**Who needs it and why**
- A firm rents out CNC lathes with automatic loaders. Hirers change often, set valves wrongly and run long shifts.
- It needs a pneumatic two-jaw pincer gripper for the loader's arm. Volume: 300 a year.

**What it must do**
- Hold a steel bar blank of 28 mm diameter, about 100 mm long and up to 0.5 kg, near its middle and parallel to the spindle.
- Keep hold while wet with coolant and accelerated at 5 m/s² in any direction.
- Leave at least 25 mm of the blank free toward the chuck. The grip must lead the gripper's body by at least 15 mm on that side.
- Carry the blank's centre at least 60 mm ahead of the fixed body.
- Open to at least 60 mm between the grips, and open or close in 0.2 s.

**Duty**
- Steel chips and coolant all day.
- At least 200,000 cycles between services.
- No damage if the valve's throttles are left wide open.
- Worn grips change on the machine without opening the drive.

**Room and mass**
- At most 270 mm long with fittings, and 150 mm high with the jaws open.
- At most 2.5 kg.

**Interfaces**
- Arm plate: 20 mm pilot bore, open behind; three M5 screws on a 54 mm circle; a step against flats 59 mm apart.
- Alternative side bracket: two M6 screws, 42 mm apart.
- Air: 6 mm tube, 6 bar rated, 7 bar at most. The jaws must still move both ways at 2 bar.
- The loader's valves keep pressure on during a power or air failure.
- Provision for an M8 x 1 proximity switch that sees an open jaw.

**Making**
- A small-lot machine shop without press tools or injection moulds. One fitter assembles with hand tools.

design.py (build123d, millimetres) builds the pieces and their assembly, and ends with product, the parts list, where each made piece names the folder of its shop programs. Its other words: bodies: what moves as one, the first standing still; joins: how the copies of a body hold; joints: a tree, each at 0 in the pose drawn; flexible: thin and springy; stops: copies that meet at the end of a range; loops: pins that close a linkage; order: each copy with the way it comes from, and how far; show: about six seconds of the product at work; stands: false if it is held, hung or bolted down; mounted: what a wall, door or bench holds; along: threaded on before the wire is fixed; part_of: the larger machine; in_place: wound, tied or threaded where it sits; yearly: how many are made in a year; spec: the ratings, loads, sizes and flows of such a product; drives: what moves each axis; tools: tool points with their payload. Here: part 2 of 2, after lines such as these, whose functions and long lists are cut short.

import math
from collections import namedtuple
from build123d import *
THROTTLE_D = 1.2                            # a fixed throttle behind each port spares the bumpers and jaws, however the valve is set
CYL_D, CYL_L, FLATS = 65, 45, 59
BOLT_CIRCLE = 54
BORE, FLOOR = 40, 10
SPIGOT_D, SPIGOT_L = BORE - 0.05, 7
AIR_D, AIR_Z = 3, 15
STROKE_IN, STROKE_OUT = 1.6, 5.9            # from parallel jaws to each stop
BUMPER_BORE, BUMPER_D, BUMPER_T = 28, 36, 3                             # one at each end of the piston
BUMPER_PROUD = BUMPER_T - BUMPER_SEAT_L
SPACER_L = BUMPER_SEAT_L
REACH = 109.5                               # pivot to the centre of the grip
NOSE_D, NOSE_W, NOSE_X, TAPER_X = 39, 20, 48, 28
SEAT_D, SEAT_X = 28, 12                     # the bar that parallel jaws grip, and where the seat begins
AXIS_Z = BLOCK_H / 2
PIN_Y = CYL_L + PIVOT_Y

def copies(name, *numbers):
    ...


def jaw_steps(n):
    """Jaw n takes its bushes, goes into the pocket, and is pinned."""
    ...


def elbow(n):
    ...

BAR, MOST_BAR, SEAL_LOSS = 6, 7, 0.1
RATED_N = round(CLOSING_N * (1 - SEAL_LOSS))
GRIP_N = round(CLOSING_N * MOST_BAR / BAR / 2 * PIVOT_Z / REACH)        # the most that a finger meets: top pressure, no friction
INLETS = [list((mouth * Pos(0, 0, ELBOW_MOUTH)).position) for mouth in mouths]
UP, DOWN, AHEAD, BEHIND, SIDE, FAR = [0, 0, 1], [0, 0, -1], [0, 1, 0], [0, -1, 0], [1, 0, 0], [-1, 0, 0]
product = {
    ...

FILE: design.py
    "order": [
        {"put": ["Housing-1"]},
        {"put": ["Rod seal-1"], "from": BEHIND, "travel": 25},
        {"put": ["Rod wiper-1"], "from": AHEAD, "travel": 65},
        {"put": ["Rod bush-1"], "from": BEHIND, "travel": 20},
        {"put": ["Spigot seal-1"], "from": BEHIND, "travel": 12},
        {"put": ["Dowel-1"], "from": BEHIND, "travel": 15},
        {"put": ["Rod-1"], "from": AHEAD, "travel": 100},
        *jaw_steps(1),
        *jaw_steps(2),
        {"put": ["Drive pin-1"], "from": FAR, "travel": 45},
        {"put": ["Pin screw-1"], "from": AHEAD, "travel": 70},
        {"put": ["Grease nipple-1"], "from": FAR, "travel": 20},
        {"put": ["Chip cover-1"], "from": AHEAD, "travel": 40},
        {"put": copies("Cover screw", 1, 2, 3, 4), "from": AHEAD, "travel": 45},
        {"group": "spacer", "steps": [
            {"put": ["Stroke spacer-1"]},
            {"put": ["Bumper-2"], "from": BEHIND, "travel": 5}]},
        {"put": ["@spacer"], "from": BEHIND, "travel": 15},
        {"put": ["Stub seal-1"], "from": BEHIND, "travel": 10},
        {"group": "piston", "steps": [
            {"put": ["Piston-1"]},
            {"put": ["Piston seal-1"], "from": BEHIND, "travel": 12},
            {"put": ["Guide band-1"], "in_place": "opened"},
            {"put": ["Bumper-1"], "from": BEHIND, "travel": 5}]},
        {"put": ["@piston"], "from": BEHIND, "travel": 15},
        {"put": ["Piston screw-1"], "from": BEHIND, "travel": 35},
        {"put": ["Cylinder-1"], "from": BEHIND, "travel": 45},
        {"put": copies("Cylinder screw", 1, 2, 3), "from": BEHIND, "travel": 65},
        {"put": copies("Centring sleeve", 1, 2), "from": UP, "travel": 10},
        {"put": ["Upper finger-1"], "from": UP, "travel": 35},
        {"put": copies("Finger screw", 1, 2), "from": UP, "travel": 30},
        {"group": "lower finger", "steps": [
            {"put": ["Lower finger-1"]},
            {"put": copies("Centring sleeve", 3, 4), "from": UP, "travel": 15}]},
        {"put": ["@lower finger"], "from": DOWN, "travel": 35},
        {"put": copies("Finger screw", 3, 4), "from": DOWN, "travel": 30},
        {"put": elbow(1), "from": BEHIND, "travel": 15},
        {"put": elbow(2), "from": UP, "travel": 15},
    ],
    "show": [{"move": {"stroke": STROKE_OUT}, "seconds": 1.2}, {"move": {"stroke": 0}, "seconds": 1.2}, {"move": {"stroke": STROKE_OUT}, "seconds": 1.2},
             {"move": {"stroke": -STROKE_IN}, "seconds": 1.4}, {"move": {"stroke": 0}, "seconds": 1}],
    "spec": {
        "grams": 2260,
        "mates": [["Cylinder-1", f"PCD {BOLT_CIRCLE}"]],
        # Each jaw takes half of the rod's pull
        "work": [{"drive": "stroke", "by": "fluid", "out": pivot, "travel": 19, "newtons": 5000, "rated": RATED_N / 2} for pivot in ("upper pivot", "lower pivot")],
        "loads": [{"in": "Cylinder-1", "bar": MOST_BAR},
                  *[{"on": f"{name} finger-1", "newtons": GRIP_N, "way": [0, 0, s], "at": [(SEAT_X + NOSE_X) / 2, PIN_Y + REACH, AXIS_Z + s * SEAT_D / 2]}
                    for name, s in (("Upper", 1), ("Lower", -1))]],
        "flows": [{"of": "air", "bar": BAR, "in": INLETS[0], "out": [0, FLOOR + BUMPER_PROUD, AXIS_Z + BUMPER_BORE / 3], "bore": THROTTLE_D},
                  {"of": "air", "bar": BAR, "in": INLETS[1], "out": [0, CYL_L - SPIGOT_L - SPACER_L / 2, AXIS_Z - AIR_Z], "bore": THROTTLE_D}],
    },
}
